**Background**

Moulding plants with injection presses of about 150 to 400 tonnes need a sprue picker: a three-axis beam robot that stands on the fixed platen, lifts mouldings and sprues out from above, and lays them down beside the press. The plants run three shifts and repair their machines themselves. The maker is a machine builder with machining, sheet-metal, welding and assembly shops. It also buys from foundries, forges, extruders, plastic moulders, gear cutters, heat treaters, coaters and electronics firms.

**Goals**

- Strokes: 1,500 mm across the press at 2.0 m/s, 650 mm along its axis at 2.0 m/s, 1,400 mm vertical at 2.7 m/s.
- Payload: 8 kg with gripper, its centre within 50 mm of the tool face and of the turning axis, at 15 m/s² vertically.
- The tool tilts 0 to 90° at 180°/s and turns 0 to 180° at 360°/s.
- With the tool face down, its centre works from 200 to 700 mm in front of the platen's mould face, and lays parts down at least 950 mm beside the mould's centre.
- With the arm up, the downward tool face is at least 200 mm above the platen's top.
- A stop, or loss of power or air, drops neither arm nor part.
- Plant fitters can change any drive with the robot on the press. Spare drive parts are few.
- Output: 150 a year.

**Constraints**

- Mounting: four M20 holes, 280 mm across the press by 210 mm along it. Their centre lies 160 mm behind the mould face, in line with the mould's centre.
- Mass up to 300 kg. Clear height above the platen: 2.6 m.
- Supply: 230 V single phase, 16 A; air at 6 bar.
- Press interface to EUROMAP 67. The press may close only when the arm is up or outside, and that signal must not depend on the motion controller.

---

## What the strokes and 8 kg ask for

At 15 m/s² the payload pulls with 8 × (9.81 + 15) = 198 N. I estimate 30 kg for arm and wrist, 22 kg for the carriage that bears them, and 41 kg for the main carriage with its cantilever. So about 100 kg crosses the press.

With the arm about 950 mm in front of the beam's middle, these masses twist the beam with some 0.7 kN m at rest, and 1.2 kN m while the arm accelerates.

The hardest blow at working speed is a runaway into an end stop: ½ × 100 × 2.0² J of motion and 1,555 N × 0.025 m from the motor, 239 J in all. Over 25 mm that is 9.6 kN.

## Choices of layout

| Choice | Taken | Rejected, and why |
|---|---|---|
| Axis along the press | Fixed cantilever, carriage on its side | A sliding cantilever would run up to 650 mm out behind the beam, where the cabinet stands, and its mass would move too |
| Vertical arm | One direct profile | A two-stage arm saves about 700 mm of height but needs a second set of guides; the direct arm fits the headroom |
| Drive | Rack and pinion | If a belt broke, the motor's brake would no longer hold the arm |
| Beam | Steel tube | An aluminium tube of equal size needs about three times the wall for the same twist, so it saves almost no mass |
| Braking the tilt | Air cushions in the cylinder | Absorbers at the stops would take the cylinder's thrust as well: 1,560 N × 10 mm = 15.6 J, struck about 18° off their axis |

## A beam that resists twist

The beam is a 200 × 120 × 6 tube, 2,200 long. With the carriage at its far end, 0.7 kN m over 800 mm of tube turns it by 0.00037 rad, or 0.35 mm at the arm.

The riser stands 850 mm from the left end. The tool therefore reaches 1,099 mm to the right of the mould's centre and 401 mm to the left. The riser's column is 180 square with a 5 mm wall. The end-stop blow, with the offset weight, bends it with about 7.2 kN m, which gives 36 MPa. With the arm right out, the blow also twists it with about 5 kN m, or 16 MPa.

Size 25 rails stand 136 mm apart. At 1.2 kN m each of the four long blocks carries about 4.4 kN. Size 15 rails serve the other two axes.

## One pinion for three axes

A 2.2 N m motor (7.2 peak), a 5:1 reducer and a module 2 pinion of 22 teeth give 475 N rated and 1,555 N peak at the rack.

- **Speed:** 2.7 m/s is 5,860 rpm at the motor, which allows 6,000. With 21 teeth it would need 6,140.
- **Vertical force:** 38 kg needs 373 N at rest and 943 N at 15 m/s². With 25 teeth the rated force would fall to 418 N.
- **Reducer shaft:** the teeth load it with 1,655 N; its bearings take 3,200 N.
- **Brake:** 4.5 N m holds 1,023 N, 2.7 times the weight.

Only the vertical motor has a brake. Rails and racks run on through each buffer's 3 mm gap and 25 mm stroke.

## Arm length

The guide blocks span 262 mm. With 1,400 of stroke and 28 of overrun at each end, the rails need 1,718 mm; they are 1,730 long. The arm is closed on the rack side and open on the other, where valves and their board sit close to the tool.

## Tilting and turning the tool

A 63 mm air cylinder moves a slotted yoke by 50 mm. The yoke swings two rollers on the cradle, 25 mm below and before its pivot. At 6 bar the weaker direction gives 1,682 N × 25 mm = 42 N m. The payload needs 198 N × 128 mm = 25 N m, and the cradle raises that to about 28.

Two stop screws set 0 and 90°. Their bumpers push back with 6 N m, so 8 N m still hold the cradle on its stop. The cushions work over the last 15 mm of the piston's travel. The air takes up the play in the yoke's slots at both ends.

A bought vane unit of 10 N m turns the tool. The payload 50 mm off its axis needs 9.9.

Tilted, the tool face stands 14 mm in front of the cylinder and 6 mm in front of the guide cover, so a flat gripper passes both.

## Materials and processes at 150 a year

Casting patterns would serve few pieces. Two extrusion dies pay, at about 176 m and 260 m a year.

| Pieces | Material | Process, and what it asks |
|---|---|---|
| Riser, beam | S235 | Laser cut or sawn, welded; seats machined afterwards |
| Cabinet, covers, trays | DC01 | Laser cut, bent; the cabinet's ends are welded in, other corners stay open |
| Panel, roof brace | DX51D | Laser cut; the brace is bent |
| Valve duct | 5052-H32 | Laser cut, bent |
| Cantilever, arm | 6063-T6 | Extruded; rail and rack seats milled |
| Carriage plates, cheeks, wrist | 6061-T6 | Milled from plate or bar |
| Racks | C45 | Teeth cut, then induction hardened |
| Pinions, trunnions | 42CrMo4 | Turned; pinions hobbed and hardened; fits ground |
| Crosshead; yoke legs | C45; 42CrMo4 | Milled; legs hardened |
| Chain hanger, top stop | S355 | Laser cut; the hanger is bent |
| Switch cams, guide shims, cabinet arms | S235 | Laser cut; shims ground at assembly, arms bent |
| Valve board | FR4 | Etched and populated |

Motors, reducers, guides, buffers, air units, chains and switchgear are bought.

## Lines and the stop circuit

Fourteen lines leave the cabinet through the first chain, whose 72 mm radius is eight times the thickest cable. Two more chains lead ten of them on to the strip carriage, and three of those to the arm. The turning unit's lines hang in a free bow about 315 mm long; the tilted position takes 300.

Two safety switches, arm up and outside the press, act on the press through a relay of their own. A stop leaves the motors 0.3 s of torque to brake with; the traverse needs 2.0 / 15.5 = 0.13 s. Then torque goes off and the brake drops. The valves keep their position without current, and check valves hold wrist, grip and vacuum.

## Assembly and service

1. Bolt the beam to the riser; fit rails, rack and blocks.
2. Add the main carriage with its cantilever, then the strip carriage with its drives.
3. Slide the arm between the cheeks against two dowels, and grind shims for the gap behind.
4. Bolt on the tested wrist; fit cabinet, chains, lines and covers.

Each drive comes out with its flange or plate and its pinion. The strip drive's plate also holds two cable chains, which have to be unscrewed first. For the vertical drive, a pin locks the arm first.

## Check against the brief

The model that follows still has the 10 N m vane unit, the 250 J traverse buffer and the 200 J vertical buffers; all three hold up its release.

| Target | Verdict |
|---|---|
| Strokes 1,500 / 650 / 1,400 | Met: −1,170 to 330, 0 to 650 and −1,300 to 100 mm |
| 2.0 / 2.0 / 2.7 m/s | Met by motor speed across and along the press: 4,340 of 6,000 rpm. The vertical has only 2% in hand, so its torque near 6,000 rpm is to be tested |
| 8 kg at 15 m/s² | Met by peak force: 943 of 1,555 N; the motor's heating over a full cycle is to be tested |
| Tilt 90° at 180°/s | Torque met at 6 bar with the present vane unit, to be worked out again for the larger one and the lowest pressure; speed and cushions to be tested |
| Turn 180° at 360°/s | Missed with the tool tilted and the arm at 15 m/s²: 9.9 of 10 N m leaves no room for low air pressure, and 0.1 N m needs 8 × 0.05² × 6.28 / 0.1 = 1.3 s to bring the payload up to speed. A larger vane unit must be chosen for the lowest pressure at the wrist; the present one fills 82 of the 84 mm between the cradle's walls, so a wider one needs a wider cradle, yoke and fork. Its mass and length take from the 8 N m that hold the tilt |
| 200 to 700 mm in front of the mould face | Met: 150 to 800 |
| Lay down 950 mm aside | Met: 1,099 |
| Tool face 200 mm above the platen | Met: 231; the larger vane unit may be up to 31 mm longer |
| Nothing drops | To be tested |
| Drives changed on the press, few spares | Spares met: one pinion, two versions each of motor and reducer. Changing the drives is to be tested; the strip drive takes the most work |
| 150 a year | The processes suit this number; the hours for one robot are still to be set against the shops' capacity |
| Three shifts | Life not shown: guides, racks, pinions and reducers are to be worked out from the cycle's loads and the suppliers' ratings |
| Platen holes | Met: 280 × 210 mm, centred 160 mm behind the mould face, in line with the mould's centre |
| 300 kg | To be weighed: budget 235, sum of the assemblies about 266 |
| 2.6 m height | Met: 2,353 mm with the buffer pressed in |
| 230 V 16 A, 6 bar | 3.0 kW fits 3.7 kVA only at a power factor above 0.82; the drives' input current over the cycle is to be worked out, and peaks to be tested. At 6 bar the tilt has its torque; the turn has not with the tool tilted and the arm at 15 m/s² |
| EUROMAP 67, independent signal | Provided; to be tested on a press |

Weak spots:

- The traverse buffer takes 239 of its 250 J at 2.0 m/s, with an estimated mass; at the motor's 6,000 rpm a runaway would bring 2.76 m/s and 421 J. Both horizontal drives therefore cut out by themselves at 2.1 m/s, which is 4,560 rpm. Just below that, the strip carriage with arm and payload brings ½ × 60 × 2.1² + 39 = 171 J to its 200 J buffers, but the traverse brings ½ × 100 × 2.1² + 39 = 259 J, more than its buffer takes. The traverse needs a buffer of higher rating and equal stroke, worked out for that speed, the weighed mass and the drive's turning parts; if it is thicker, room must be made for its holder, which already fills 32 of the 33 mm between the carriage plate and the screws of the switch cam below.
- The vertical buffers take ½ × 38 × 2.76² + (1,555 + 373) × 0.025 = 193 of their 200 J at the motor's 6,000 rpm. The motor's rotor and the reducer's hub, at least 0.00006 kg m² at 628 rad/s, add 12 J or more, which makes at least 205: missed. These buffers too need a higher rating at equal stroke, worked out with the weighed arm and the larger vane unit; thicker ones need thicker holders.
- The lowered arm is slender sideways: 120 N at the tool bends the bare profile by nearly 4 mm. Full traverse acceleration is for the raised arm.
- The vane unit and the cushioned cylinder still have to be matched to suppliers' units.

design.py (build123d, millimetres) builds the pieces and their assembly, and ends with product, the parts list, where each made piece names the folder of its shop programs. Part 1 of 5:

FILE: design.py
"""Three-axis servo beam robot for injection presses: strokes 1500 x 650 x 1400, two air wrist rotations, 8 kg.

x runs along the beam, y to the back, z up from the top of the press platen.
"""

import math
from collections import Counter, defaultdict
from functools import cache
from typing import NamedTuple

from build123d import *


UP, DOWN, LEFT, RIGHT, FRONT, BACK = (0, 0, 1), (0, 0, -1), (-1, 0, 0), (1, 0, 0), (0, -1, 0), (0, 1, 0)
CUT = Mode.SUBTRACT

TRAVERSE_RANGE, STRIP_RANGE, VERTICAL_RANGE = (-1170, 330), (0, 650), (-1300, 100)
FLIP_RANGE, TURN_RANGE = (0, 90), (0, 180)
PAYLOAD_KG, VERTICAL_ACCELERATION = 8, 15  # kg and m/s2

# ---------------------------------------------------------------- standard parts
PITCH = {3: 0.5, 4: 0.7, 5: 0.8, 6: 1, 8: 1.25, 12: 1.75}
TAP_DRILL = {3: 2.5, 4: 3.3, 5: 4.2, 6: 5, 8: 6.8, 12: 10.2}
CLEARANCE = {3: 3.4, 4: 4.5, 5: 5.5, 6: 6.6, 8: 9, 12: 13.5}
COUNTERBORE = {4: 8, 5: 10, 6: 11, 8: 15}
CAP_HEAD = {3: (5.5, 2.5), 4: (7, 3), 5: (8.5, 4), 6: (10, 5), 8: (13, 6), 12: (18, 10)}  # ISO 4762: head, key
BUTTON_HEAD = {3: (5.7, 1.65, 2), 4: (7.6, 2.2, 2.5), 5: (9.5, 2.75, 3), 6: (10.5, 3.3, 4)}  # ISO 7380: head, height, key
SUNK_HEAD = 2.24  # ISO 10642: head to thread
CAP, BUTTON, SUNK = "ISO4762", "ISO7380", "ISO10642"
CLINCH = {4: (5.4, 7.9), 5: (6.4, 8.7)}  # self-clinching nuts: shank, body
DRILL_POINT = 140
LEAD_IN = 0.5
EDGE_BREAK = 0.25  # brushed on: the arm's sawn ends, and the flat blanks of laser-cut pieces that are too large for the tumbler
BUFFER_GAP, BUFFER_STROKE, BUFFER_HEAD, BUFFER_PITCH = 3, 25, 8, 1.5  # rails and racks run on past each end of a stroke by gap and stroke
LOCK_HOLE_D = 8.5  # for 8 mm pins that lock the three axes in the pose as drawn, for hoisting and for work on a drive
SENSOR_D, SENSOR_L, SENSOR_GAP, SENSOR_HOLE_D, SENSOR_NUT = 12, 68, 2, 12.5, 6  # inductive switch M12 x 1
CAM_L, CAM_W, CAM_T, CAM_PITCH, CAM_OVERRUN = 70, 12, 5, 50, 10  # a reference cam reaches past the end of its stroke
ZONE_CAM_L, ZONE_CAM_W, ZONE_CAM_PITCH = 540, 26, 200  # under its switch wherever the arm is outside the press
ZONE_SETTING, ZONE_SLOT_Y = 100, 13  # it is set to the press in its slots, and sawn shorter for a wider one


class Guide(NamedTuple):
    """A profile rail and its ball block."""
    width: float
    height: float
    waist: float
    screw: int
    hole: float
    head: float
    sink: float
    top: float
    gap: float
    block: tuple
    steel: float
    holes: tuple
    deep: float


GUIDE_25 = Guide(23, 22, 16.6, 6, 7, 11, 9, 36, 5.5, (104.6, 48), 78.6, (50, 35), 8)  # long, low blocks
GUIDE_15 = Guide(15, 15, 11, 4, 4.5, 7.5, 5.3, 28, 4.3, (61.4, 34), 39.4, (26, 26), 5)
RAIL_PITCH = 60


class Buffer(NamedTuple):
    """A hydraulic buffer with a threaded body, and the energy that it takes in an emergency stop."""
    d: float
    body: float
    rod: float
    head: float
    joules: float


BUFFER, TRAVERSE_BUFFER = Buffer(20, 90, 6, 16, 200), Buffer(25, 100, 8, 20, 250)
BUFFER_OUT = BUFFER_STROKE + BUFFER_HEAD
HOLDER, HOLDER_SCREW_Y, HOLDER_PITCH = (44, 46, 26), 22, 26
TRAVERSE_HOLDER, TRAVERSE_HOLDER_HOLES, TRAVERSE_HOLDER_IN = (50, 48, 32), (32, 35), 60
SET_SCREW_D, SET_SCREW_L, SET_SCREW_PAD = 8, 10, (5, 1.5)  # its brass pad bears on a buffer's thread and locks it

# ---------------------------------------------------------------- servo drive: one motor size, ratio and pinion on the three axes
MODULE, PINION_TEETH, PRESSURE_ANGLE, BACKLASH = 2, 22, 20, 0.1  # teeth
TOOTH_PITCH, PINION_R = math.pi * MODULE, MODULE * PINION_TEETH / 2
PINION_HUB_D, PINION_HUB_L, PINION_FACE, PINION_RECESS_D, PINION_RECESS = 28, 13, 22, 23, 4.5
PINION_L = PINION_HUB_L + PINION_FACE
RACK_SIDE, RACK_HOLE_Y, RACK_HOLE_PITCH, RACK_SINK = 20, 8, 125, 5.5
RACK_LINE = RACK_SIDE - MODULE
RATIO, GEAR_EFFICIENCY = 5, 0.95
MOTOR_RATED, MOTOR_PEAK = 2.2, 7.2  # N m
MOTOR_SIDE, MOTOR_L, BRAKE_MOTOR_L, MOTOR_FLANGE, MOTOR_SPIGOT, MOTOR_CIRCLE = 70, 120, 170, 8, 60, 75
REDUCER_D, REDUCER_L, SHORT_REDUCER_L, ADAPTER_L, REDUCER_PILOT, REDUCER_CIRCLE = 60, 125, 99, 50, 40, 52  # the short one drives the traverse
REDUCER_LENGTHS, HUB_SCREW_BACK = (SHORT_REDUCER_L, REDUCER_L, REDUCER_L), 15
SHAFT_D, SHAFT_SHOULDER, SHAFT_L, KEY_W, KEY_L, KEY_HUB_DEPTH = 14, 5, 30, 5, 22, 2.3  # DIN 6885 key
# The pinion slides on by hand (H7 on h7). Its key carries the peak of 34 N m at 126 MPa, the end screw clamps it against the shaft's shoulder,
# and anaerobic retaining compound of medium strength fills the play, so that it doesn't fret as the drive reverses
PINION_BORE, PINION_PLAY, OUTPUT_NECK_D, END_WASHER = 16, 0.02, 20, (22, 3.5)
OUTPUT_D = PINION_BORE - PINION_PLAY
MOUNT_T = 12
DRIVE_REACH = SHAFT_SHOULDER + PINION_L + 1  # from the reducer's face to the rack's seat
PINION_GUARD, PINION_ROOM, GUARD_GAP, GUARD_HOLES = (38, 44), 28, 2, (26, 36)  # its back and half its width, from the axis
GUARD_DEPTH = DRIVE_REACH - MOUNT_T - GUARD_GAP
GUARD_PORT = Vector(0, PINION_GUARD[1], -10)  # M6: grease goes in here, onto the teeth
PLUG_OUT, PLUG_SIDE, PLUG_BACK, PLUG_L = 55, 14, 16, 42

# ---------------------------------------------------------------- beam and riser
BEAM_L, BEAM_W, BEAM_H, BEAM_WALL, BEAM_R, BEAM_END_T = 2200, 200, 120, 6, 12, 4
BEAM_Z = 500
BEAM_TOP = BEAM_Z + BEAM_H
RISER_X, COLUMN_SIDE, COLUMN_WALL, COLUMN_R = 850, 180, 5, 10  # riser
FOOT, FOOT_HOLES, FOOT_HOLE_D = (340, 270, 19.5), (280, 210), 22  # M20 on the EUROMAP 18 grid
RISER_HEAD, SEAT_HOLES, VENT_D = (320, 200, 14.5), (260, 110), 20
BEAM_SEAT = (320, BEAM_W, 14.5)  # it carries the tube's side walls: flare welds fill the tube's corners along it, fillets run across its ends
RIB_W, RIB_H, RIB_T, RIB_NOSE = 60, 220, 8, 12
SEAT_Z = BEAM_Z - BEAM_SEAT[2]
COLUMN_L = SEAT_Z - RISER_HEAD[2] - FOOT[2]
PAD_W, PAD_T, SHOULDER_H, RACK_PAD_W, RACK_PAD_T = 35, 5, 3, 25, 11
PAD_TOP = BEAM_TOP + PAD_T
TRAVERSE_RAIL_L, TRAVERSE_RAIL_X, TRAVERSE_RAIL_Y = 2060, 1050, 68
EYE_AT, EYE_PAD = Vector(2125, 55, BEAM_TOP), (60, 50, 15)
STOP, STOP_Y, HOIST_DEPTH = (40, 35, 35), 19, 24  # it is hoisted by the eye bolt, an M12 eye in the left stop block and an M8 swivel ring in the end plate's lug
APRON_X, APRON_W, APRON_T, APRON_LIP, APRON_OUT, APRON_DROP = 135, 305, 3, 50, 105, 165
APRON_HOLE_D, APRON_HOLE_PITCH, APRON_HOLE_EDGE = 18, 120, 20

# ---------------------------------------------------------------- main carriage and hood
CARRIAGE_X, CARRIAGE_L, CARRIAGE_W, CARRIAGE_T, CARRIAGE_BLOCK_IN = 1240, 476, 220, 20, 48
CARRIAGE_Z = PAD_TOP + GUIDE_25.top
CARRIAGE_TOP, CARRIAGE_END = CARRIAGE_Z + CARRIAGE_T, CARRIAGE_X + CARRIAGE_L
TRAVERSE_AXIS = Vector(1490, 12, BEAM_TOP + RACK_PAD_T + DRIVE_REACH)
TRAVERSE_TEETH, TRAVERSE_MESH = 252, 193  # teeth of the rack, and the gap that the pinion stands in
FLANGE, FLANGE_HOLES, FLANGE_BOSS_D, FLANGE_PLAY, REDUCER_POCKET_D = (84, 102, 10), (60, 88), 74, 0.6, 62  # the play sets the mesh
BUFFER_BLOCK = (48, 38, 50)
GROMMET_WALL, GROMMET_LIP = 2, 2
HOOD_T, HOOD_H, HOOD_FLAT, HOOD_NOSE, HOOD_FOOT, HOOD_LEDGE, HOOD_FLANGE_H = 3, 158, 54, 38, 42, 22, 134
HOOD_WINDOW, HOOD_WINDOW_AT = (70, 32), (125, 42)
LID_T, LID_START, LID_NOTCH = 2, 18, (90, 84)

# ---------------------------------------------------------------- cantilever
BOOM_X, BOOM_W, BOOM_H, BOOM_L, BOOM_R = 1370, 100, 160, 1170, 4
BOOM_WALL, BOOM_CORNER, BOOM_ROOF, BOOM_SIDE_LAND, BOOM_WEB = 5, 22, 10, 8, 4
BOOM_PORTS, PORT_BOSS_D = (78, 80), 16
BOOM_BACK = CARRIAGE_W / 2
BOOM_FRONT, BOOM_LEFT, BOOM_RIGHT = BOOM_BACK - BOOM_L, BOOM_X - BOOM_W / 2, BOOM_X + BOOM_W / 2
BOOM_Z, BOOM_TOP = CARRIAGE_TOP + BOOM_H / 2, CARRIAGE_TOP + BOOM_H
STRIP_RAIL_L, STRIP_RAIL_Y, STRIP_RAIL_DZ, RIDGE = 940, -588, 68, (3, 2)
STRIP_AXIS = Vector(1382, -915, BOOM_TOP + DRIVE_REACH)
STRIP_TEETH, STRIP_MESH = 117, 110
END_PLATE_T, END_PLATE_X, END_PLATE_DROP, LUG_X, LUG_H, LUG_HOLE = 10, (-70, 102), 10, (-66, 17), 46, (-6, 23)
TAIL_T = 3
END_CAP, END_CAP_T, END_CAP_R, END_CAP_SHIFT, END_CAP_POST = (138, 172, 41.5), 1.5, 6, (-4, -8), 40  # folded, with open corners

# ---------------------------------------------------------------- arm
ARM_X, ARM_Y, ARM_Z, ARM_L, ARM_W, ARM_D = 1553, -950, 478, 1732, 75, 80
ARM_FLANGE, ARM_WALL, ARM_CORE, ARM_WEB, ARM_LAND = 7, 4, 50, 6, 10
ARM_PORTS, ARM_BOSS_D = [(21, -29), (21, 29), (41, -14), (41, 14)], 12
ARM_GROOVES, ARM_GROOVE = (58, 68), (3, 2)
ARM_FRONT, ARM_BACK, ARM_TOP, WEB_X = ARM_Y - ARM_D / 2, ARM_Y + ARM_D / 2, ARM_Z + ARM_L, ARM_X + ARM_CORE
VERTICAL_RAIL_L, VERTICAL_RAIL_X = 1730, ARM_X + 32
VERTICAL_AXIS = Vector(ARM_X - DRIVE_REACH, -945, 597)
VERTICAL_TEETH, VERTICAL_MESH = 234, 22
TOP_STOP_T, STOP_TAIL = 15, (-24, 22, 46, 67)  # the tail that meets a buffer: x from, x to, y from, y to
DUCT_X, DUCT_W, DUCT_T, DUCT_Z, DUCT_SIDE_Z, DUCT_TOP, DUCT_SCREW_X = 1609, 70, 1.5, 490, 600, 1604, 1616
DUCT_SLOTS, DUCT_SLOT_PITCH, DUCT_SLOT_Z, DUCT_SLOT_L = 7, 27, 796, 14
DUCT_SLOT_COLUMNS = [(10, 8), (-18, 3)]  # y and width
COLLAR_H, SHIELD_H, SHIELD_W, SHIELD_LIP, SHIELD_T = 18, 254, 76, 14, 2
BOARD, BOARD_Z, BOARD_HOLES, BOARD_POST = (130, 58, 1.6), 985, (120, 48), 8
BOARD_SOCKETS = {"bus": (58, 8), "coil supply": (58, -10), "valves": (-52, 13), "flip": (-43, -7), "turn": (-43, -16), "tool": (-56, -16), "vacuum": (-56, -7)}
TIE_MOUNT, TIE_MOUNT_AT = (8, 20, 14), Vector(DUCT_X + DUCT_W, ARM_Y, 1360)
ISLAND, EJECTOR, EJECTOR_Z = (36, 56, 196), (18, 20, 56), 630
EJECTOR_PORT_PITCH = 10  # one outlet of the vacuum valve feeds the nozzle, the other opens the release valve, which vents the cups
CLAMP, CLAMP_Z, CLAMP_EAR_Y = (72, 60, 14), 579, -25  # grips the lines where they leave the duct
HOSE_LANES = [(1634, ARM_Y - 22 + 9 * k) for k in range(5)] + [(WEB_X + 13, ARM_Y)]
LEAD_LANES = [(1669, ARM_Y + 6 + 5 * k) for k in range(3)]

# ---------------------------------------------------------------- strip carriage
SIDE_X, SIDE_T, SIDE_Z, SIDE_BACK = BOOM_RIGHT + GUIDE_15.top, 20, 650, -792
CHEEK_T, CHEEK_Z, CHEEK_TOP, CHEEK_RIGHT, CHEEK_STEP_X = 12, 598, 890, 1603, 1508
SHIM_T = 2  # under the rear blocks, ground to the gap that is measured with the arm in place
CHEEK_FRONT, CHEEK_BACK = ARM_FRONT - GUIDE_15.top, ARM_BACK + GUIDE_15.top + SHIM_T  # the cheeks' inner faces
HORN_X, HORN_TOP, HORN_START = (1490, 1512), 1070, 895
STRIP_BLOCKS_Y, VERTICAL_BLOCKS_Z = (-985, -830), (642, 843)
STRIP_HOLDERS_Y, VERTICAL_HOLDERS_Z, VERTICAL_BUFFER_X = (-988, -828), (690, 822), ARM_X - 13
SHELF_Z, SHELF_LEFT, SHELF_WING, SHELF_WING_Y, SHELF_BACK = STRIP_AXIS.Z - MOUNT_T, 1290, 1240, -830, -760
MOUNT_Z = (553, 665)
GUARD_Y, GUARD_T, GUARD_FOOT, GUARD_RIGHT, GUARD_KNEE, GUARD_H = -990, 3, 32, 1445, 1378, 133
GUARD_WINDOW, GUARD_WINDOW_AT = (32, 22), (118, 26)
COVER_X, COVER_Z, COVER_TOP, COVER_T, COVER_RIGHT, COVER_NARROW, COVER_LIP = 1514, 502, 1173, 2, 1607, 1590, 32
COVER_TAB_Z, COVER_TAB_X, COVER_SCREW_X = (910, 1060), 1491, 1500
NIPPLE_AT, NIPPLE_L, NIPPLE_D, NIPPLE_NECK = Vector(COVER_RIGHT, CHEEK_FRONT + 2, 961), 48, 10, 9
HANGER_X, HANGER_FOOT, HANGER_RIGHT, HANGER_Z, HANGER_T, HANGER_WING = 1390, 75, 1686, (945, 1025), 4, 104

# ---------------------------------------------------------------- wrist
PIVOT = Vector(1619, -960, 209)
CRANK = 25  # the crank pins lie so far before and below the pivot: 90 degrees for 50 of stroke
PISTON_D, ROD_D, CYLINDER_SIDE, CYLINDER_L, CYLINDER_HOLES, CYLINDER_Y = 63, 20, 76, 160, 56.5, -26
SPARE_STROKE = 5  # at each end: the cradle meets its stops first, and the air holds it against them
HEAD_T, BRIDGE_Z, BRIDGE_T = 18, 70, 14
POST_W, POST_D, POST_Y, POST_WALL, POST_RIM, WRIST_W = 26, 62, -9, 12, 10, 130
POST_L = ARM_Z - 1 - PIVOT.Z - BRIDGE_Z - BRIDGE_T
FORK_GAP, PRONG_T, PRONG_Y, PRONG_END_R, PRONG_SHOULDER = 138, 12, (-36, 44), 26, 8  # the fork is screwed together from three plates
BEARING_D, BEARING_BORE, BEARING_W, BEARING_RELIEF, BEARING_SEAT_D, BEARING_RACE = 32, 15, 9, 27, 31.98, 20.4  # 6002-2RS in a seat N7
CRADLE_W, CRADLE_D, CRADLE_WALL, CRADLE_Z, CRADLE_FLOOR, CRADLE_HUB = 106, 72, 11, (-36, 12), 13, 25  # the floor's top lies in the pivot's plane
SPIGOT_L, TRUNNION_PRESS = 30, 0.03
ROLLER_D, ROLLER_W, ROLLER_GAP, ROLLER_STUD = 19, 11, 0.6, 10  # cam follower with an M8 stud
SLOT_PLAY = 0.25  # the yoke's slots stay as hardened; at both stops the air takes up the play
FLIP_STOP_R, FLIP_STOP_X, FLIP_STOP_L, STOP_BAR = 30, 14, 56, 24  # two stop screws M12 x 1, each set between two nuts
BUMPER_D, BUMPER_L, BUMPER_OUT, BUMPER_ROOM = 7, 24, 3, (8.5, 17)  # the cradle lands on the bumper, presses it in, and rests on the screw's rim
YOKE_W, YOKE_Y, YOKE_Z, YOKE_T, LEG_T, LEG_Y, LEG_END = 109, (-44, -14), 4, 14, 10, (-52, -11), -42
ROTARY_W, ROTARY_Y, ROTARY_H, ROTARY_HOLES, ROTARY_PILOT, TABLE_D, TABLE_T = 82, (-48, 44), 48, (68, 56), 12, 64, 5
VANE_D, VANE_H, TABLE_BEARING_D, TABLE_BEARING_H, TURN_TORQUE = 74, 30, 56, 13, 10
TOOL_SIDE, TOOL_T, TOOL_R, TOOL_HOLES, TOOL_PILOT, TABLE_CIRCLE = 80, 12, 10, 60, 16, 44
TOOL_DOWELS = [(-30, 6), (30, 8)]  # x and diameter: a gripper fits one way only
ROTARY_TOP = -CRADLE_FLOOR
TOOL_Z = ROTARY_TOP - ROTARY_H - TABLE_T - TOOL_T  # flipped, the tool face stands 14 before the cylinder and 6 before the guide cover
COUPLER, COUPLER_AT = (30, 30, 40), Vector(1669, -921, ARM_Z - HEAD_T)


class Pin(NamedTuple):
    spigot: float
    collar: float
    collar_l: float
    journal: float
    journal_l: float


TRUNNION = Pin(BEARING_BORE + TRUNNION_PRESS, 19, (FORK_GAP - CRADLE_W) / 2, BEARING_BORE + 0.01, BEARING_W + 2)  # journal k6

# ---------------------------------------------------------------- cabinet
CABINET_X, CABINET_Y, CABINET_Z, CABINET_L, CABINET_D, CABINET_H = -222, 205, 620, 840, 300, 380
CABINET_T, CABINET_LIP, DOOR_RIM, DOOR_GAP = 1.5, 24, 14, 2
CABINET_RIGHT, CABINET_BACK = CABINET_X + CABINET_L, CABINET_Y + CABINET_D
VENT_IN, VENT_Z, VENT_GRID, VENT_PITCH, VENT_SLOT = 60, 216, (6, 4), (11, 69), (52, 4)
PANEL_X, PANEL_L, PANEL_Z, PANEL_H, PANEL_T, PANEL_POST = -60, 580, 650, 325, 2, 15
PANEL_Y = CABINET_Y + CABINET_T + PANEL_POST + PANEL_T
ARMS_X, CABINET_ARM_T, CABINET_ARM_Z, CABINET_ARM_FLANGE, CABINET_ARM_TIP = (20, 500), 6, (512, 578), 45, 480
DIN_Z, DIN_L = 715, 520  # EN 60715 rail 35 x 7.5
UNIT_Z, UNIT_EAR = 878, 14
PANEL_UNITS = {"Servo drive": ((20, 100, 180), (60, 150, 160)), "Controller": ((265,), (70, 130, 160)),
               "Mains filter": ((400,), (60, 60, 120)), "Braking resistor": ((480,), (40, 20, 150))}  # x, size
DIN_UNITS = {"Interface relays": ((10,), (62, 70, 80)), "Safety relay": ((75,), (45, 110, 100)), "Zone relay": ((120,), (22.5, 110, 100)), "Power supply": ((170,), (40, 113, 125)),
             "Contactor": ((255, 305), (45, 86, 78)), "Breaker": ((390,), (36, 70, 85)), "Earth terminal": ((440,), (8, 50, 60))}
FAN_AT, FAN_SIDE, FAN_HOLES, FAN_T = Vector(CABINET_X + CABINET_T, 400, 910), 92, 82.5, 25
PRESS_PLUG_AT, PRESS_PLUG, PRESS_PLUG_CUT, PRESS_PLUG_HOLES = Vector(CABINET_X, 400, 760), (102, 56, 26), (74, 48), (92, 42)  # EUROMAP 67, housing size 32 A
PENDANT_AT, PENDANT_D = Vector(CABINET_X, 400, 680), 25
SWITCH_AT, SWITCH_HOLE_D = Vector(CABINET_RIGHT, 330, 930), 22
MAINS_AT, GLAND_D = Vector(CABINET_RIGHT, 330, 680), 20
AIR_UNIT, AIR_BORE, AIR_PORT_L = 44, 8, 10
SHUT_OFF_AT, REGULATOR_AT, DUMP_VALVE_AT = [Vector(CABINET_RIGHT, 420 + k * AIR_UNIT, 800) for k in (-1, 0, 1)]
HINGE_D, HINGE_L, HINGE_PIN, HINGE_OUT, DOOR_SWING = 12, 60, 7, 8, 120
HINGES = [Vector(CABINET_X - DOOR_GAP - CABINET_T - HINGE_OUT, CABINET_BACK + CABINET_T - DOOR_RIM, CABINET_Z + z) for z in (HINGE_L, CABINET_H - HINGE_L)]
KNOB_D, KNOB_L, DOOR_SCREW_TURNS = 30, 26, 10
BRACE_L, BRACE_LEG, BRACE_T, BRACE_Y, BRACE_PITCH = 620, 20, 3, 450, 190
STOP_BUTTON_AT = Vector(-130, CABINET_BACK + CABINET_T, 920)
EARTH_LUG_T, TOOTHED_WASHER_T = 1, 0.6
ENTRY_AT, ENTRY_CUT, ENTRY_HOLES = Vector(570, 420, CABINET_Z), (34, 70), 90


# ---------------------------------------------------------------- cable chains
class Link(NamedTuple):
    pitch: float
    height: float
    width: float
    wall: float
    bar: float
    bend: float


class Chain(NamedTuple):
    """start: the first pin; way: toward the loop; side: toward the other run; end: how far along the way the last pin lies."""
    link: Link
    links: int
    radius: float
    start: Vector
    way: tuple
    side: tuple
    end: float


WIDE_LINK, SLIM_LINK = Link(46, 35, 78, 3, 8, 39), Link(33, 28, 48, 2.4, 4, 31)  # least radii of 69 and 62
ANCHOR_T = 5
TRAVERSE_CHAIN = Chain(WIDE_LINK, 23, 72, Vector(1150, 147, 456), RIGHT, UP, 420)
STRIP_CHAIN = Chain(WIDE_LINK, 13, 72, Vector(1275, -800, SHELF_Z - WIDE_LINK.height / 2), FRONT, DOWN, -330)
VERTICAL_CHAIN = Chain(SLIM_LINK, 32, 83, Vector(1655, ARM_FRONT + 166 + SLIM_LINK.height / 2, 1025), UP, FRONT, 690)
TRAY_T, TRAY_LIP, TRAY_W = 2, 20, 92
TRAY_X, TRAY_L, TRAY_HANGERS, TRAY_HANGER = 1080, 920, (1150, 1700), (40, 112)
STRIP_TRAY_Y, STRIP_TRAY_L, STRIP_TRAY_H = -930, 800, 66
DRIVER_L, DRIVER_T, DRIVER_W = 70, 3, 80


# ---------------------------------------------------------------- where things lie
def frame(at, z=UP, x=None):
    """A place at a point, with its own z, and x if that matters."""
    return Location(Plane(origin=at, z_dir=z, x_dir=x or (RIGHT if abs(Vector(z).X) < 0.9 else BACK)))


def row(length, pitch, margin=7):
    """Evenly spaced stations about the middle of a length."""
    count = int((length - 2 * margin) // pitch) + 1
    return [(k - (count - 1) / 2) * pitch for k in range(count)]


def grid(x, y):
    return [(u * x / 2, v * y / 2) for u in (-1, 1) for v in (-1, 1)]


def circle(d):
    return grid(d / math.sqrt(2), d / math.sqrt(2))


def points(places, spots, z=0):
    """Spots on each place, z above it."""
    return [(place * Pos(x, y, z)).position for place in places for x, y in spots]


def on_chain(chain, along, across):
    return chain.start + Vector(chain.way) * along + Vector(chain.side) * across


def chain_pins(chain, travel=0):
    """The pins, along and across the chain, with its last pin so far on toward the loop."""
    pitch, radius, straight = chain.link.pitch, chain.radius, chain.link.pitch * chain.links / 2

    def spot(s):
        turn = min(max((s - straight) / radius, 0), math.pi)
        return min(s, straight) + radius * math.sin(turn) - max(s - straight - math.pi * radius, 0), radius * (1 - math.cos(turn))

    for _ in range(6):
        pins, s = [(0, 0)], 0
        for _ in range(chain.links):
            s += pitch
            for _ in range(4):
                s += pitch - math.dist(spot(s), pins[-1])
            pins.append(spot(s))
        straight += (chain.end + travel - pins[-1][0]) / 2
    return pins


def chain_bends(chain, travel=0):
    """The angle at each link's first pin."""
    pins = chain_pins(chain, travel)
    headings = [math.degrees(math.atan2(abs(b[1] - a[1]), b[0] - a[0])) for a, b in zip(pins, pins[1:])]
    return [b - a for a, b in zip([0, *headings], headings)]


def link_places(chain):
    """The links, with an end link before and after them."""
    pins = chain_pins(chain)
    pins = [(-chain.link.pitch, 0), *pins, (pins[-1][0] - chain.link.pitch, pins[-1][1])]
    axis = Vector(chain.way).cross(Vector(chain.side))
    spots = [on_chain(chain, *pin) for pin in pins]
    return [frame(a, axis.cross(b - a), b - a) for a, b in zip(spots, spots[1:])]


def pin_place(pair, k, way):
    """Where a pin of a pair stands, half sunk in its face, with its x along the line between the two."""
    return frame(pair[k] - Vector(way) * DOWEL_L / 2, way, pair[1] - pair[0])


def rack_place(axis, out, teeth_way, mesh):
    along = Vector(teeth_way).cross(Vector(out))
    return frame(axis - Vector(out) * DRIVE_REACH - Vector(teeth_way) * (PINION_R + RACK_LINE) - along * mesh * TOOTH_PITCH, out, along)


BEAM_AT = Vector(0, 0, BEAM_TOP)
CARRIAGE_AT = Vector(CARRIAGE_X, 0, CARRIAGE_Z)
BOOM_AT = Vector(BOOM_X, BOOM_FRONT, BOOM_Z)
ARM_AT = Vector(ARM_X, ARM_Y, ARM_Z)
CABINET_AT = Vector(CABINET_X, CABINET_Y, CABINET_Z)
DRIVES = [frame(TRAVERSE_AXIS), frame(STRIP_AXIS, UP, LEFT), frame(VERTICAL_AXIS, LEFT, BACK)]
PINIONS = [frame(TRAVERSE_AXIS, UP, FRONT), frame(STRIP_AXIS, UP, LEFT), frame(VERTICAL_AXIS, LEFT, FRONT)]
MOTORS = [drive * Pos(0, 0, length) for drive, length in zip(DRIVES, REDUCER_LENGTHS)]
PINION_GUARDS = [frame((TRAVERSE_AXIS.X, TRAVERSE_AXIS.Y, CARRIAGE_Z), UP, BACK), frame(STRIP_AXIS - (0, 0, MOUNT_T)), DRIVES[2] * Pos(0, 0, -MOUNT_T)]
GUARD_NIPPLES = [guard * Pos(GUARD_PORT) * Rot(-90, 0, 0) for guard in PINION_GUARDS]
TRAVERSE_RACK = rack_place(TRAVERSE_AXIS, UP, BACK, TRAVERSE_MESH)
STRIP_RACK = rack_place(STRIP_AXIS, UP, RIGHT, STRIP_MESH)
VERTICAL_RACK = rack_place(VERTICAL_AXIS, LEFT, BACK, VERTICAL_MESH)
RACK_PAD_L = 1590
RACK_PAD_AT = Vector(TRAVERSE_RACK.position.X + TRAVERSE_TEETH * TOOTH_PITCH / 2, TRAVERSE_RACK.position.Y + RACK_HOLE_Y, BEAM_TOP)
TRAVERSE_RAILS = [frame((TRAVERSE_RAIL_X, s * TRAVERSE_RAIL_Y, PAD_TOP), UP, (-s, 0, 0)) for s in (-1, 1)]
TRAVERSE_BLOCKS = [frame((x, s * TRAVERSE_RAIL_Y, PAD_TOP), UP, way) for s in (-1, 1) for x, way in ((CARRIAGE_X + CARRIAGE_BLOCK_IN, LEFT), (CARRIAGE_END - CARRIAGE_BLOCK_IN, RIGHT))]
STRIP_RAILS = [frame((BOOM_RIGHT, STRIP_RAIL_Y, BOOM_Z + s * STRIP_RAIL_DZ), RIGHT, BACK) for s in (-1, 1)]
STRIP_BLOCKS = [frame((BOOM_RIGHT, y, BOOM_Z + s * STRIP_RAIL_DZ), RIGHT, way) for s in (-1, 1) for y, way in zip(STRIP_BLOCKS_Y, (FRONT, BACK))]
ARM_FACES = [(ARM_FRONT, FRONT), (ARM_BACK, BACK)]
VERTICAL_RAILS = [frame((VERTICAL_RAIL_X, y, ARM_Z + ARM_L / 2), way, UP) for y, way in ARM_FACES]
VERTICAL_BLOCKS = [frame((VERTICAL_RAIL_X, y, z), way, UP) for y, way in ARM_FACES for z in VERTICAL_BLOCKS_Z]
STOP_REACH = STOP[0] / 2 + BUFFER_GAP
STOPS = [frame((CARRIAGE_X + TRAVERSE_RANGE[0] - STOP_REACH, STOP_Y, BEAM_TOP)), frame((CARRIAGE_END + TRAVERSE_RANGE[1] + STOP_REACH, STOP_Y, BEAM_TOP))]
TRAVERSE_HOLDERS = [frame((x, STOP_Y, CARRIAGE_Z)) for x in (CARRIAGE_X + TRAVERSE_HOLDER_IN, CARRIAGE_END - TRAVERSE_HOLDER_IN)]
STRIP_HOLDERS = [frame((SIDE_X, y, BOOM_Z), LEFT, BACK) for y in STRIP_HOLDERS_Y]
VERTICAL_HOLDERS = [frame((VERTICAL_BUFFER_X, CHEEK_BACK, z), FRONT, UP) for z in VERTICAL_HOLDERS_Z]
# The buffers' tips. They meet the stop blocks; the end plate and the front gusset; the wrist head and the top stop.
TRAVERSE_BUFFERS = [frame((x, STOP_Y, CARRIAGE_Z - TRAVERSE_HOLDER[2] / 2), way) for x, way in ((CARRIAGE_X, LEFT), (CARRIAGE_END, RIGHT))]
STRIP_BUFFERS = [frame((SIDE_X - HOLDER[2] / 2, y, BOOM_Z), way) for y, way in ((BOOM_FRONT - STRIP_RANGE[0] + BUFFER_GAP, FRONT), (-CARRIAGE_W / 2 - STRIP_RANGE[1] - BUFFER_GAP, BACK))]
VERTICAL_BUFFERS = [frame((VERTICAL_BUFFER_X, CHEEK_BACK - HOLDER[2] / 2, z), way) for z, way in ((ARM_Z + VERTICAL_RANGE[1] + BUFFER_GAP, DOWN), (ARM_TOP + VERTICAL_RANGE[0] - BUFFER_GAP, UP))]
TRAVERSE_SET_SCREWS = [holder * frame((0, -TRAVERSE_BUFFER.d / 2, -TRAVERSE_HOLDER[2] / 2), FRONT) for holder in TRAVERSE_HOLDERS]
STRIP_SET_SCREWS, VERTICAL_SET_SCREWS = ([holder * frame((0, BUFFER.d / 2, HOLDER[2] / 2), BACK) for holder in holders] for holders in (STRIP_HOLDERS, VERTICAL_HOLDERS))
TRAVERSE_LOCK, STRIP_LOCK, VERTICAL_LOCK = Vector(1600, 40, BEAM_TOP), Vector(BOOM_RIGHT, -830, BOOM_Z + 23), Vector(ARM_X + 10, ARM_BACK, 788)
TRAVERSE_SENSORS = [Vector(1570, y, BEAM_TOP + CAM_T + SENSOR_GAP) for y in (4, 32)]  # outside the press, reference
STRIP_SENSOR = Vector(BOOM_LEFT + 11, -860, BOOM_TOP + CAM_T + SENSOR_GAP)
VERTICAL_SENSORS = [Vector(ARM_X + 7, ARM_BACK + CAM_T + SENSOR_GAP, z) for z in (756, 728)]  # arm up, reference
CAM_INSET = CAM_L / 2 - CAM_OVERRUN
ZONE_CAM = frame((TRAVERSE_SENSORS[0].X + TRAVERSE_RANGE[1] + BUFFER_OUT + ZONE_SETTING / 2 - ZONE_CAM_L / 2, TRAVERSE_SENSORS[0].Y, BEAM_TOP))
BEAM_CAM = frame((TRAVERSE_SENSORS[1].X + TRAVERSE_RANGE[0] + CAM_INSET, TRAVERSE_SENSORS[1].Y, BEAM_TOP))
STRIP_CAM = frame((STRIP_SENSOR.X, STRIP_SENSOR.Y + CAM_INSET, BOOM_TOP), UP, BACK)
ARM_CAM = frame((VERTICAL_SENSORS[1].X, ARM_BACK, VERTICAL_SENSORS[1].Z - VERTICAL_RANGE[1] + CAM_INSET), BACK, UP)  # with the arm at the top it covers both switches
HOOD_L = CARRIAGE_END - BOOM_RIGHT
HOOD_SLOPE = Vector(HOOD_L - HOOD_FLAT, 0, HOOD_NOSE - HOOD_H)
LID = frame((BOOM_RIGHT + HOOD_FLAT, 0, CARRIAGE_TOP + HOOD_H), HOOD_SLOPE.cross(Vector(BACK)), HOOD_SLOPE)
BOARD_PLACE = frame((WEB_X + BOARD_POST, ARM_Y, BOARD_Z), RIGHT, UP)
CYLINDER_AT = PIVOT + (0, CYLINDER_Y, BRIDGE_Z + BRIDGE_T)
POSTS = [frame(PIVOT + (s * WRIST_W / 2, POST_Y, BRIDGE_Z + BRIDGE_T), UP, (-s, 0, 0)) for s in (-1, 1)]
STOP_BAR_AT = PIVOT + (0, FLIP_STOP_R, FLIP_STOP_R)
FLIP_STOPS = [frame(PIVOT + (-FLIP_STOP_X, FLIP_STOP_R, 0), UP), frame(PIVOT + (FLIP_STOP_X, 0, FLIP_STOP_R), BACK)]  # the cradle's floor meets them at 0 and at 90 degrees
CRANK_PINS = [frame(PIVOT + (s * CRADLE_W / 2, -CRANK, -CRANK), (s, 0, 0)) for s in (-1, 1)]
CAP_AT = BOOM_AT + (END_CAP_SHIFT[0], -END_PLATE_T - END_CAP[2], END_CAP_SHIFT[1])


# ---------------------------------------------------------------- screws
class Screws(NamedTuple):
    """A set of like screws. grip: from the seat to the thread; way: where the heads look; sink: depth of the counterbore."""
    kind: str
    d: int
    length: int
    grip: float
    way: tuple
    seats: list
    sink: float = 0

    @property
    def name(self):
        return f"{ {CAP: 'Cap', BUTTON: 'Button', SUNK: 'Countersunk'}[self.kind]} screw M{self.d}x{self.length}"

    @property
    def places(self):
        return [frame(seat, self.way) for seat in self.seats]


def outward(place):
    return tuple(round(v, 9) for v in place.z_axis.direction)


def rail_screws(guide, length, places, screw_length):
    grip = guide.height - guide.sink
    return Screws(CAP, guide.screw, screw_length, grip, outward(places[0]), points(places, [(x, 0) for x in row(length, RAIL_PITCH)], grip))


def block_screws(guide, places, plate, screw_length):
    grip = screw_length - guide.deep + 1
    return Screws(CAP, guide.screw, screw_length, grip, outward(places[0]), points(places, grid(*guide.holes), guide.top + grip), plate - grip)


def rack_screws(place, teeth):
    """Their holes' play sets the mesh."""
    length, grip = teeth * TOOTH_PITCH, RACK_SIDE - RACK_SINK
    return Screws(CAP, 5, 25, grip, outward(place), points([place], [(length / 2 + x, RACK_HOLE_Y) for x in row(length, RACK_HOLE_PITCH, 20)], grip), RACK_SINK)


def cam_screws(place):
    return Screws(SUNK, 4, 12, CAM_T, outward(place), points([place], [(x, 0) for x in row(CAM_L, CAM_PITCH)], CAM_T))


def holder_screws(places, grip, sink=0):
    return Screws(CAP, 8, 25, grip, outward(places[0] * Rot(180, 0, 0)), points(places, [(s * HOLDER_PITCH / 2, HOLDER_SCREW_Y) for s in (-1, 1)], -grip), sink)


def anchor_screws(chain, end, plate, length):
    place, link = link_places(chain)[end], chain.link
    return Screws(BUTTON, 4, length, plate, outward(place * Rot(180, 0, 0)), points([place], [(link.pitch / 2, s * link.width / 4) for s in (-1, 1)], -link.height / 2 - plate))


# beam
SEAT_WASHER_T = 2.5
SEAT_SCREWS = Screws(CAP, 12, 30, RISER_HEAD[2] + SEAT_WASHER_T, DOWN, points([Pos(RISER_X, 0, SEAT_Z - RISER_HEAD[2] - SEAT_WASHER_T)], grid(*SEAT_HOLES)))
TRAVERSE_RAIL_SCREWS = rail_screws(GUIDE_25, TRAVERSE_RAIL_L, TRAVERSE_RAILS, 25)
TRAVERSE_RACK_SCREWS = rack_screws(TRAVERSE_RACK, TRAVERSE_TEETH)
BEAM_CAM_SCREWS = cam_screws(BEAM_CAM)
ZONE_CAM_SCREWS = Screws(BUTTON, 5, 12, CAM_T, UP, points([ZONE_CAM], [(x, ZONE_SLOT_Y) for x in row(ZONE_CAM_L, ZONE_CAM_PITCH)], CAM_T))
APRON_SCREWS = Screws(BUTTON, 6, 10, APRON_T, DOWN, [Vector(APRON_X + x, APRON_LIP - BEAM_W / 2 - 14, BEAM_Z - APRON_T) for x in (30, APRON_W / 2, APRON_W - 30)])
TRAY_SCREWS = Screws(BUTTON, 6, 10, TRAY_T, BACK, [Vector(x, BEAM_W / 2 + TRAY_T, BEAM_Z + z) for x in TRAY_HANGERS for z in (20, 38)])
CABINET_ARM_SCREWS = Screws(CAP, 6, 12, CABINET_ARM_T, BACK, [Vector(x + 32, BEAM_W / 2 + CABINET_ARM_T, BEAM_Z + z) for x in ARMS_X for z in (23, 45, 67)])
TRAVERSE_CHAIN_SCREWS = [anchor_screws(TRAVERSE_CHAIN, 0, TRAY_T, 6), anchor_screws(TRAVERSE_CHAIN, -1, DRIVER_T, 8)]

# drives
REDUCER_SCREWS = [Screws(CAP, 5, 20, grip, outward(drive * Rot(180, 0, 0)), points([drive], circle(REDUCER_CIRCLE), -grip))
                  for drive, grip in zip(DRIVES, (TRAVERSE_AXIS.Z - CARRIAGE_Z, MOUNT_T, MOUNT_T))]
MOTOR_SCREWS = [Screws(CAP, 5, 16, MOTOR_FLANGE, outward(motor), points([motor], circle(MOTOR_CIRCLE), MOTOR_FLANGE)) for motor in MOTORS]
FLANGE_SCREWS = Screws(CAP, 6, 20, FLANGE[2], UP, points([Pos(TRAVERSE_AXIS.X, TRAVERSE_AXIS.Y, CARRIAGE_TOP)], grid(*FLANGE_HOLES), FLANGE[2]))
PINION_GUARD_SCREWS = [Screws(CAP, 4, 20, 12, outward(guard * Rot(180, 0, 0)), points([guard], [(GUARD_HOLES[0], s * GUARD_HOLES[1]) for s in (-1, 1)], -12), GUARD_DEPTH - 12)
                       for guard in PINION_GUARDS]
HUB_SCREWS = [Screws(CAP, 4, 12, 5.75, outward(motor * Rot(-90, 0, 0)), points([motor], [(12, 5)], -HUB_SCREW_BACK)) for motor in MOTORS]
PINION_SEAT = PINION_RECESS - PINION_L - SHAFT_SHOULDER - END_WASHER[1]
PINION_SCREWS = [Screws(SUNK, 5, 12, END_WASHER[1] + 0.5, outward(drive * Rot(180, 0, 0)), points([drive], [(0, 0)], PINION_SEAT)) for drive in DRIVES]

# main carriage and cantilever
TRAVERSE_BLOCK_SCREWS = block_screws(GUIDE_25, TRAVERSE_BLOCKS, CARRIAGE_T, 20)
TRAVERSE_HOLDER_SCREWS = Screws(CAP, 6, 25, 13, UP, points(TRAVERSE_HOLDERS, grid(*TRAVERSE_HOLDER_HOLES), 13), CARRIAGE_T - 13)
BOOM_SCREWS = Screws(CAP, 8, 25, 11, DOWN, [Vector(BOOM_X + s * BOOM_PORTS[0] / 2, y, CARRIAGE_TOP - 11) for s in (-1, 1) for y in (-72, -18, 72)], CARRIAGE_T - 11)
BOOM_DOWELS = [Vector(BOOM_X + s * BOOM_PORTS[0] / 2, 48 * s, CARRIAGE_TOP) for s in (-1, 1)]
DOWEL_D, DOWEL_L = 6, 20  # m6 in a hole H7, both drawn at the nominal size
DIAMOND_PLAY, DIAMOND_LAND, DIAMOND_ANGLE = 0.04, 1.5, 60  # the second pin of a pair: it bears 0.08 of error either way in the holes' distance
DIAMOND_PRESS = 0.02  # its shank is r6, tight in any hole H7, so that the lands keep their direction
HOOD_SCREW_Y = CARRIAGE_W / 2 - 31
HOOD_FOOT_SCREWS = Screws(CAP, 6, 16, HOOD_T, UP, [Vector(BOOM_RIGHT + x, s * HOOD_SCREW_Y, CARRIAGE_TOP + HOOD_T) for s in (-1, 1) for x in (65, 135, 205)])
HOOD_SIDE_SCREWS = [Screws(CAP, 6, length, grip, RIGHT, [Vector(BOOM_RIGHT + grip, s * HOOD_SCREW_Y, BOOM_Z + z) for z in (-18, 18)])
                    for s, length, grip in ((-1, 60, HOOD_T + BUFFER_BLOCK[0]), (1, 12, HOOD_T))]
LID_SCREWS = Screws(BUTTON, 4, 8, LID_T, outward(LID), points([LID], [(x, s * (CARRIAGE_W / 2 - 15)) for x in (36, 226) for s in (-1, 1)], LID_T))
DRIVER_X = TRAVERSE_CHAIN_SCREWS[1].seats[0].X
DRIVER_SCREWS = Screws(CAP, 5, 12, DRIVER_T, BACK, [Vector(DRIVER_X + s * 22, CARRIAGE_W / 2 + DRIVER_T, CARRIAGE_Z + CARRIAGE_T / 2) for s in (-1, 1)])
STRIP_RAIL_SCREWS, STRIP_RACK_SCREWS = rail_screws(GUIDE_15, STRIP_RAIL_L, STRIP_RAILS, 16), rack_screws(STRIP_RACK, STRIP_TEETH)
STRIP_CAM_SCREWS = cam_screws(STRIP_CAM)
END_SCREWS = Screws(CAP, 8, 25, END_PLATE_T, FRONT, [BOOM_AT + (x, -END_PLATE_T, z) for x, z in grid(*BOOM_PORTS)])
TAIL_SCREWS = Screws(CAP, 8, 16, TAIL_T, BACK, [BOOM_AT + (x, BOOM_L + TAIL_T, z) for x, z in grid(*BOOM_PORTS)])
END_CAP_SCREWS = Screws(BUTTON, 4, 8, END_CAP_T, FRONT, [CAP_AT + (s * (END_CAP[0] / 2 - 16), 0, s * (END_CAP[1] / 2 - 16)) for s in (-1, 1)])
END_CAP_POSTS = Screws(CAP, 4, 8, 0, FRONT, [seat + (0, END_CAP[2], 0) for seat in END_CAP_SCREWS.seats])
LUG_SCREW = Screws(CAP, 8, 10, 0, FRONT, [Vector(BOOM_X + LUG_HOLE[0], BOOM_FRONT - END_PLATE_T, BOOM_TOP + LUG_HOLE[1])])  # it blanks the swivel ring's thread
STRIP_TRAY_SCREWS = Screws(BUTTON, 5, 10, TRAY_T, LEFT, [Vector(BOOM_LEFT - TRAY_T, STRIP_TRAY_Y + STRIP_TRAY_L / 2 + y, BOOM_Z - 17) for y in row(STRIP_TRAY_L, 240)])
STRIP_CHAIN_SCREWS = [anchor_screws(STRIP_CHAIN, -1, TRAY_T, 6), anchor_screws(STRIP_CHAIN, 0, MOUNT_T, 16)]

# strip carriage
SIDE_MID, REAR_CHEEK_Y, MOUNT_X = SIDE_X + SIDE_T / 2, CHEEK_BACK + CHEEK_T / 2, VERTICAL_AXIS.X + MOUNT_T / 2
STRIP_BLOCK_SCREWS = block_screws(GUIDE_15, STRIP_BLOCKS, SIDE_T, 16)

FRONT_CHEEK_SCREWS = Screws(CAP, 8, 20, 4, FRONT, [Vector(SIDE_MID, CHEEK_FRONT - 4, z) for z in (693, 856)], CHEEK_T - 4)
REAR_CHEEK_SCREWS = Screws(CAP, 6, 25, 13, LEFT, [Vector(SIDE_X + SIDE_T - 13, REAR_CHEEK_Y, z) for z in (670, 725, 780, 835)], SIDE_T - 13)
REAR_CHEEK_DOWELS = [Vector(SIDE_X + SIDE_T, REAR_CHEEK_Y, z) for z in (697, 808)]
BLOCK_DOWELS = [Vector(VERTICAL_RAIL_X - (GUIDE_15.block[1] + DOWEL_D) / 2, CHEEK_FRONT - CHEEK_T, z) for z in VERTICAL_BLOCKS_Z]  # the front blocks lie against them, which sets the arm plumb
SHELF_SCREWS = Screws(CAP, 6, 16, 5, UP, [Vector(SIDE_MID, y, SHELF_Z + 5) for y in (-960, -900, -850, -805)], MOUNT_T - 5)
SHELF_DOWELS = [Vector(SIDE_MID, y, SHELF_Z) for y in (-930, -830)]
MOUNT_SCREWS = [Screws(CAP, 6, 16, 5, way, [Vector(MOUNT_X, y + 5 * way[1], z) for z in (612, 648)], CHEEK_T - 5) for y, way in ((CHEEK_FRONT, FRONT), (CHEEK_BACK, BACK))]
VERTICAL_BLOCK_SCREWS = [block_screws(GUIDE_15, VERTICAL_BLOCKS[:2], CHEEK_T, 10), block_screws(GUIDE_15, VERTICAL_BLOCKS[2:], CHEEK_T + SHIM_T, 12)]
STRIP_HOLDER_SCREWS, VERTICAL_HOLDER_SCREWS = holder_screws(STRIP_HOLDERS, 11, SIDE_T - 11), holder_screws(VERTICAL_HOLDERS, CHEEK_T)
GUARD_SCREWS = Screws(BUTTON, 5, 12, GUARD_T, UP, [Vector(x, GUARD_Y + 21, STRIP_AXIS.Z + GUARD_T) for x in (SHELF_LEFT + 22, GUARD_RIGHT - 16)])
COVER_SCREWS = Screws(BUTTON, 4, 16, CHEEK_T, FRONT, [Vector(COVER_SCREW_X, CHEEK_FRONT - CHEEK_T, z) for z in (921, 983, 1045)])
COVER_FOOT_SCREW = Screws(BUTTON, 4, 16, MOUNT_T, LEFT, [Vector(VERTICAL_AXIS.X, CHEEK_FRONT + 10, 575)])
VERTICAL_CHAIN_SCREWS = [anchor_screws(VERTICAL_CHAIN, 0, HANGER_T, 8), anchor_screws(VERTICAL_CHAIN, -1, SHIELD_T, 6)]
HANGER_Y = VERTICAL_CHAIN.start.Y + SLIM_LINK.height / 2
HANGER_SCREWS = Screws(CAP, 6, 12, HANGER_T, UP, [Vector(HANGER_X + x, SHELF_BACK - 12, STRIP_AXIS.Z + HANGER_T) for x in (14, HANGER_FOOT - 14)])

# arm
VERTICAL_RAIL_SCREWS = [rail_screws(GUIDE_15, VERTICAL_RAIL_L, [rail], 16) for rail in VERTICAL_RAILS]
VERTICAL_RACK_SCREWS, ARM_CAM_SCREWS = rack_screws(VERTICAL_RACK, VERTICAL_TEETH), cam_screws(ARM_CAM)
TOP_STOP_SCREWS = Screws(SUNK, 6, 35, TOP_STOP_T, UP, points([Pos(ARM_X, ARM_Y, ARM_TOP)], ARM_PORTS, TOP_STOP_T))
HEAD_SCREWS = Screws(CAP, 6, 25, 11, DOWN, points([Pos(ARM_AT)], ARM_PORTS, -11), HEAD_T - 11)
DUCT_SCREWS = [Screws(BUTTON, 4, 8, DUCT_T, way, [Vector(DUCT_SCREW_X, y + DUCT_T * way[1], z) for z in (630, 1030, 1540)]) for y, way in ARM_FACES]
COLLAR_SCREWS = [Screws(BUTTON, 4, 8, SHIELD_T, way, [Vector(DUCT_SCREW_X, y + SHIELD_T * way[1], DUCT_TOP + COLLAR_H / 2)]) for y, way in ARM_FACES]
SHIELD_SCREWS = Screws(BUTTON, 4, 8, SHIELD_T, FRONT, [Vector(DUCT_SCREW_X, ARM_FRONT - SHIELD_T, DUCT_TOP + COLLAR_H + z) for z in (14, SHIELD_H / 2, SHIELD_H - 14)])
TIE_SCREW = Screws(BUTTON, 4, 8, DUCT_T, RIGHT, [TIE_MOUNT_AT])
BOARD_POSTS = Screws(CAP, 3, 6, 0, RIGHT, points([BOARD_PLACE], grid(*BOARD_HOLES), -BOARD_POST))
BOARD_SCREWS = Screws(BUTTON, 3, 6, BOARD[2], RIGHT, points([BOARD_PLACE], grid(*BOARD_HOLES), BOARD[2]))
ISLAND_AT, EJECTOR_AT = Vector(WEB_X, ARM_Y, DUCT_SLOT_Z), Vector(WEB_X, ARM_Y, EJECTOR_Z)
ISLAND_SCREWS = Screws(CAP, 4, 12, 5, RIGHT, [ISLAND_AT + (5, 0, s * (ISLAND[2] / 2 + 7)) for s in (-1, 1)])
CLAMP_AT = Vector(WEB_X, ARM_Y, CLAMP_Z)
CLAMP_SCREWS = Screws(CAP, 4, 12, 5, RIGHT, [CLAMP_AT + (5, CLAMP_EAR_Y, s * (CLAMP[2] / 2 + 7)) for s in (-1, 1)])
EJECTOR_SCREWS = Screws(CAP, 4, 25, EJECTOR[0], RIGHT, [EJECTOR_AT + (EJECTOR[0], 0, s * 16) for s in (-1, 1)])

# wrist
POST_SCREW_Y = (POST_Y - 21, POST_Y + 21)
POST_TOP_SCREWS = [Screws(CAP, 6, 16, 5, (s, 0, 0), [Vector(PIVOT.X + s * (WRIST_W / 2 - POST_WALL + 5), PIVOT.Y + y, ARM_Z - HEAD_T / 2 - 1) for y in POST_SCREW_Y], POST_WALL - 5) for s in (-1, 1)]
POST_FOOT_SCREWS = Screws(CAP, 6, 20, 7, DOWN, [PIVOT + (s * (WRIST_W - POST_W) / 2, y, BRIDGE_Z + 7) for s in (-1, 1) for y in POST_SCREW_Y], BRIDGE_T - 7)
CYLINDER_SCREWS = Screws(CAP, 8, 20, 6, DOWN, points([Pos(CYLINDER_AT)], grid(CYLINDER_HOLES, CYLINDER_HOLES), -6), BRIDGE_T - 6)
PRONG_SCREWS = [Screws(CAP, 6, 20, 5.5, (s, 0, 0), [PIVOT + (s * (FORK_GAP / 2 + 5.5), y, BRIDGE_Z + 6) for y in (-17, 32)], PRONG_T - 5.5) for s in (-1, 1)]
STOP_BAR_SCREWS = [Screws(CAP, 5, 16, 6.5, (s, 0, 0), [STOP_BAR_AT + (s * (FORK_GAP / 2 + 6.5), v, -v) for v in (-6, 6)], PRONG_T - 6.5) for s in (-1, 1)]
ROD_SCREW = Screws(SUNK, 8, 30, YOKE_T, DOWN, [PIVOT + (0, CYLINDER_Y, YOKE_Z)])
LEG_SCREWS = [Screws(BUTTON, 5, 20, LEG_T, (s, 0, 0), [PIVOT + (s * (YOKE_W / 2 + LEG_T), y, YOKE_Z + YOKE_T / 2) for y in (YOKE_Y[0] + 7, YOKE_Y[1] - 7)]) for s in (-1, 1)]
LEG_DOWELS = [PIVOT + (s * YOKE_W / 2, sum(YOKE_Y) / 2, YOKE_Z + YOKE_T / 2) for s in (-1, 1)]  # they carry the piston's force into the legs
ROTARY_SCREWS = Screws(CAP, 6, 16, 6.5, UP, points([Pos(PIVOT)], grid(*ROTARY_HOLES), ROTARY_TOP + 6.5), CRADLE_FLOOR - 6.5)
TOOL_SCREWS = Screws(CAP, 5, 16, 6.5, DOWN, points([Pos(PIVOT)], circle(TABLE_CIRCLE), TOOL_Z + TOOL_T - 6.5), TOOL_T - 6.5)
COUPLER_SCREWS = Screws(CAP, 4, 20, 13, UP, [COUPLER_AT + (s * 8, 0, 13) for s in (-1, 1)], HEAD_T - 13)

# cabinet
PANEL_SPOTS = [(x, z) for x in (61, 335) for z in (680, 967)]
PANEL_FRONT_SCREWS = Screws(BUTTON, 5, 8, CABINET_T, FRONT, [Vector(x, CABINET_Y, z) for x, z in PANEL_SPOTS])
PANEL_BACK_SCREWS = Screws(BUTTON, 5, 8, PANEL_T, BACK, [Vector(x, PANEL_Y, z) for x, z in PANEL_SPOTS])
UNIT_SCREWS = Screws(BUTTON, 4, 8, 3, BACK, [Vector(x, PANEL_Y + 3, UNIT_Z + s * (size[2] + UNIT_EAR) / 2) for xs, size in PANEL_UNITS.values() for x in xs for s in (-1, 1)])
DIN_AT = Vector(PANEL_X + PANEL_L / 2, PANEL_Y, DIN_Z)
DIN_SCREWS = Screws(BUTTON, 4, 6, 1, BACK, [DIN_AT + (x, 1, 0) for x in row(DIN_L, 240)])
CABINET_SCREWS = Screws(CAP, 5, 10, CABINET_ARM_T, DOWN, [Vector(x + 32, CABINET_Y + y, CABINET_Z - CABINET_ARM_T) for x in ARMS_X for y in (60, 250)])
BRACE_AT = Vector(CABINET_X + CABINET_L / 2, BRACE_Y, CABINET_Z + CABINET_H - CABINET_T)
BRACE_SCREWS = Screws(BUTTON, 4, 8, CABINET_T, UP, [BRACE_AT + (x, BRACE_LEG - 7, CABINET_T) for x in row(BRACE_L, BRACE_PITCH)])
DOOR_SCREWS = Screws(BUTTON, 4, 8, CABINET_T, BACK, [CABINET_AT + (CABINET_L - 40, CABINET_D + CABINET_T, z) for z in (14, CABINET_H - 14)])
KNOB_SCREW = Screws(BUTTON, 5, 10, CABINET_T, FRONT, [CABINET_AT + (CABINET_L - 40, CABINET_D, CABINET_H / 2)])
FAN_SCREWS = Screws(BUTTON, 4, 8, CABINET_T, LEFT, [FAN_AT + (-CABINET_T, y, z) for y, z in grid(FAN_HOLES, FAN_HOLES)])
PRESS_PLUG_SCREWS = Screws(BUTTON, 4, 8, CABINET_T, RIGHT, [PRESS_PLUG_AT + (CABINET_T, y, z) for y, z in grid(*PRESS_PLUG_HOLES)])
AIR_UNIT_SCREWS = Screws(BUTTON, 4, 8, CABINET_T, LEFT, [at + (-CABINET_T, s * 12, 0) for at in (SHUT_OFF_AT, REGULATOR_AT, DUMP_VALVE_AT) for s in (-1, 1)])
ENTRY_SCREWS = Screws(BUTTON, 4, 8, CABINET_T, DOWN, [ENTRY_AT + (0, s * ENTRY_HOLES / 2, 0) for s in (-1, 1)])
EARTH_SCREW = Screws(BUTTON, 5, 10, CABINET_T, DOWN, [CABINET_AT + (CABINET_L - 140, 220, 0)])
DOOR_EARTH_SCREW = Screws(BUTTON, 5, 10, CABINET_T, BACK, [Vector(CABINET_X + 50, CABINET_BACK + CABINET_T, CABINET_Z + 50)])
BEAM_EARTH_SCREW = Screws(BUTTON, 6, 8, EARTH_LUG_T, BACK, [Vector(EARTH_SCREW.seats[0].X, BEAM_W / 2 + EARTH_LUG_T, BEAM_Z + BEAM_H / 2)])

# the lines, and their lanes in the wide chains: diameter, colour, across, toward the loop's centre
LINES = {"traverse power": (9, "orange", -22, -4), "strip power": (9, "orange", -8, -4), "vertical power": (9, "orange", 6, -4), "air": (8, "blue", 20, -4),
         "traverse feedback": (7, "grey", -26, 8), "strip feedback": (7, "grey", -17, 8), "vertical feedback": (7, "grey", -8, 8), "bus": (7, "black", 1, 8),
         "press switch": (4, "black", 9, 8), "traverse switch": (4, "black", 15, 8), "strip switch": (4, "black", 21, 8), "vertical switch": (4, "black", 27, 8),
         "arm-up switch": (4, "black", 28.5, -4), "coil supply": (4, "red", -29.5, -4)}
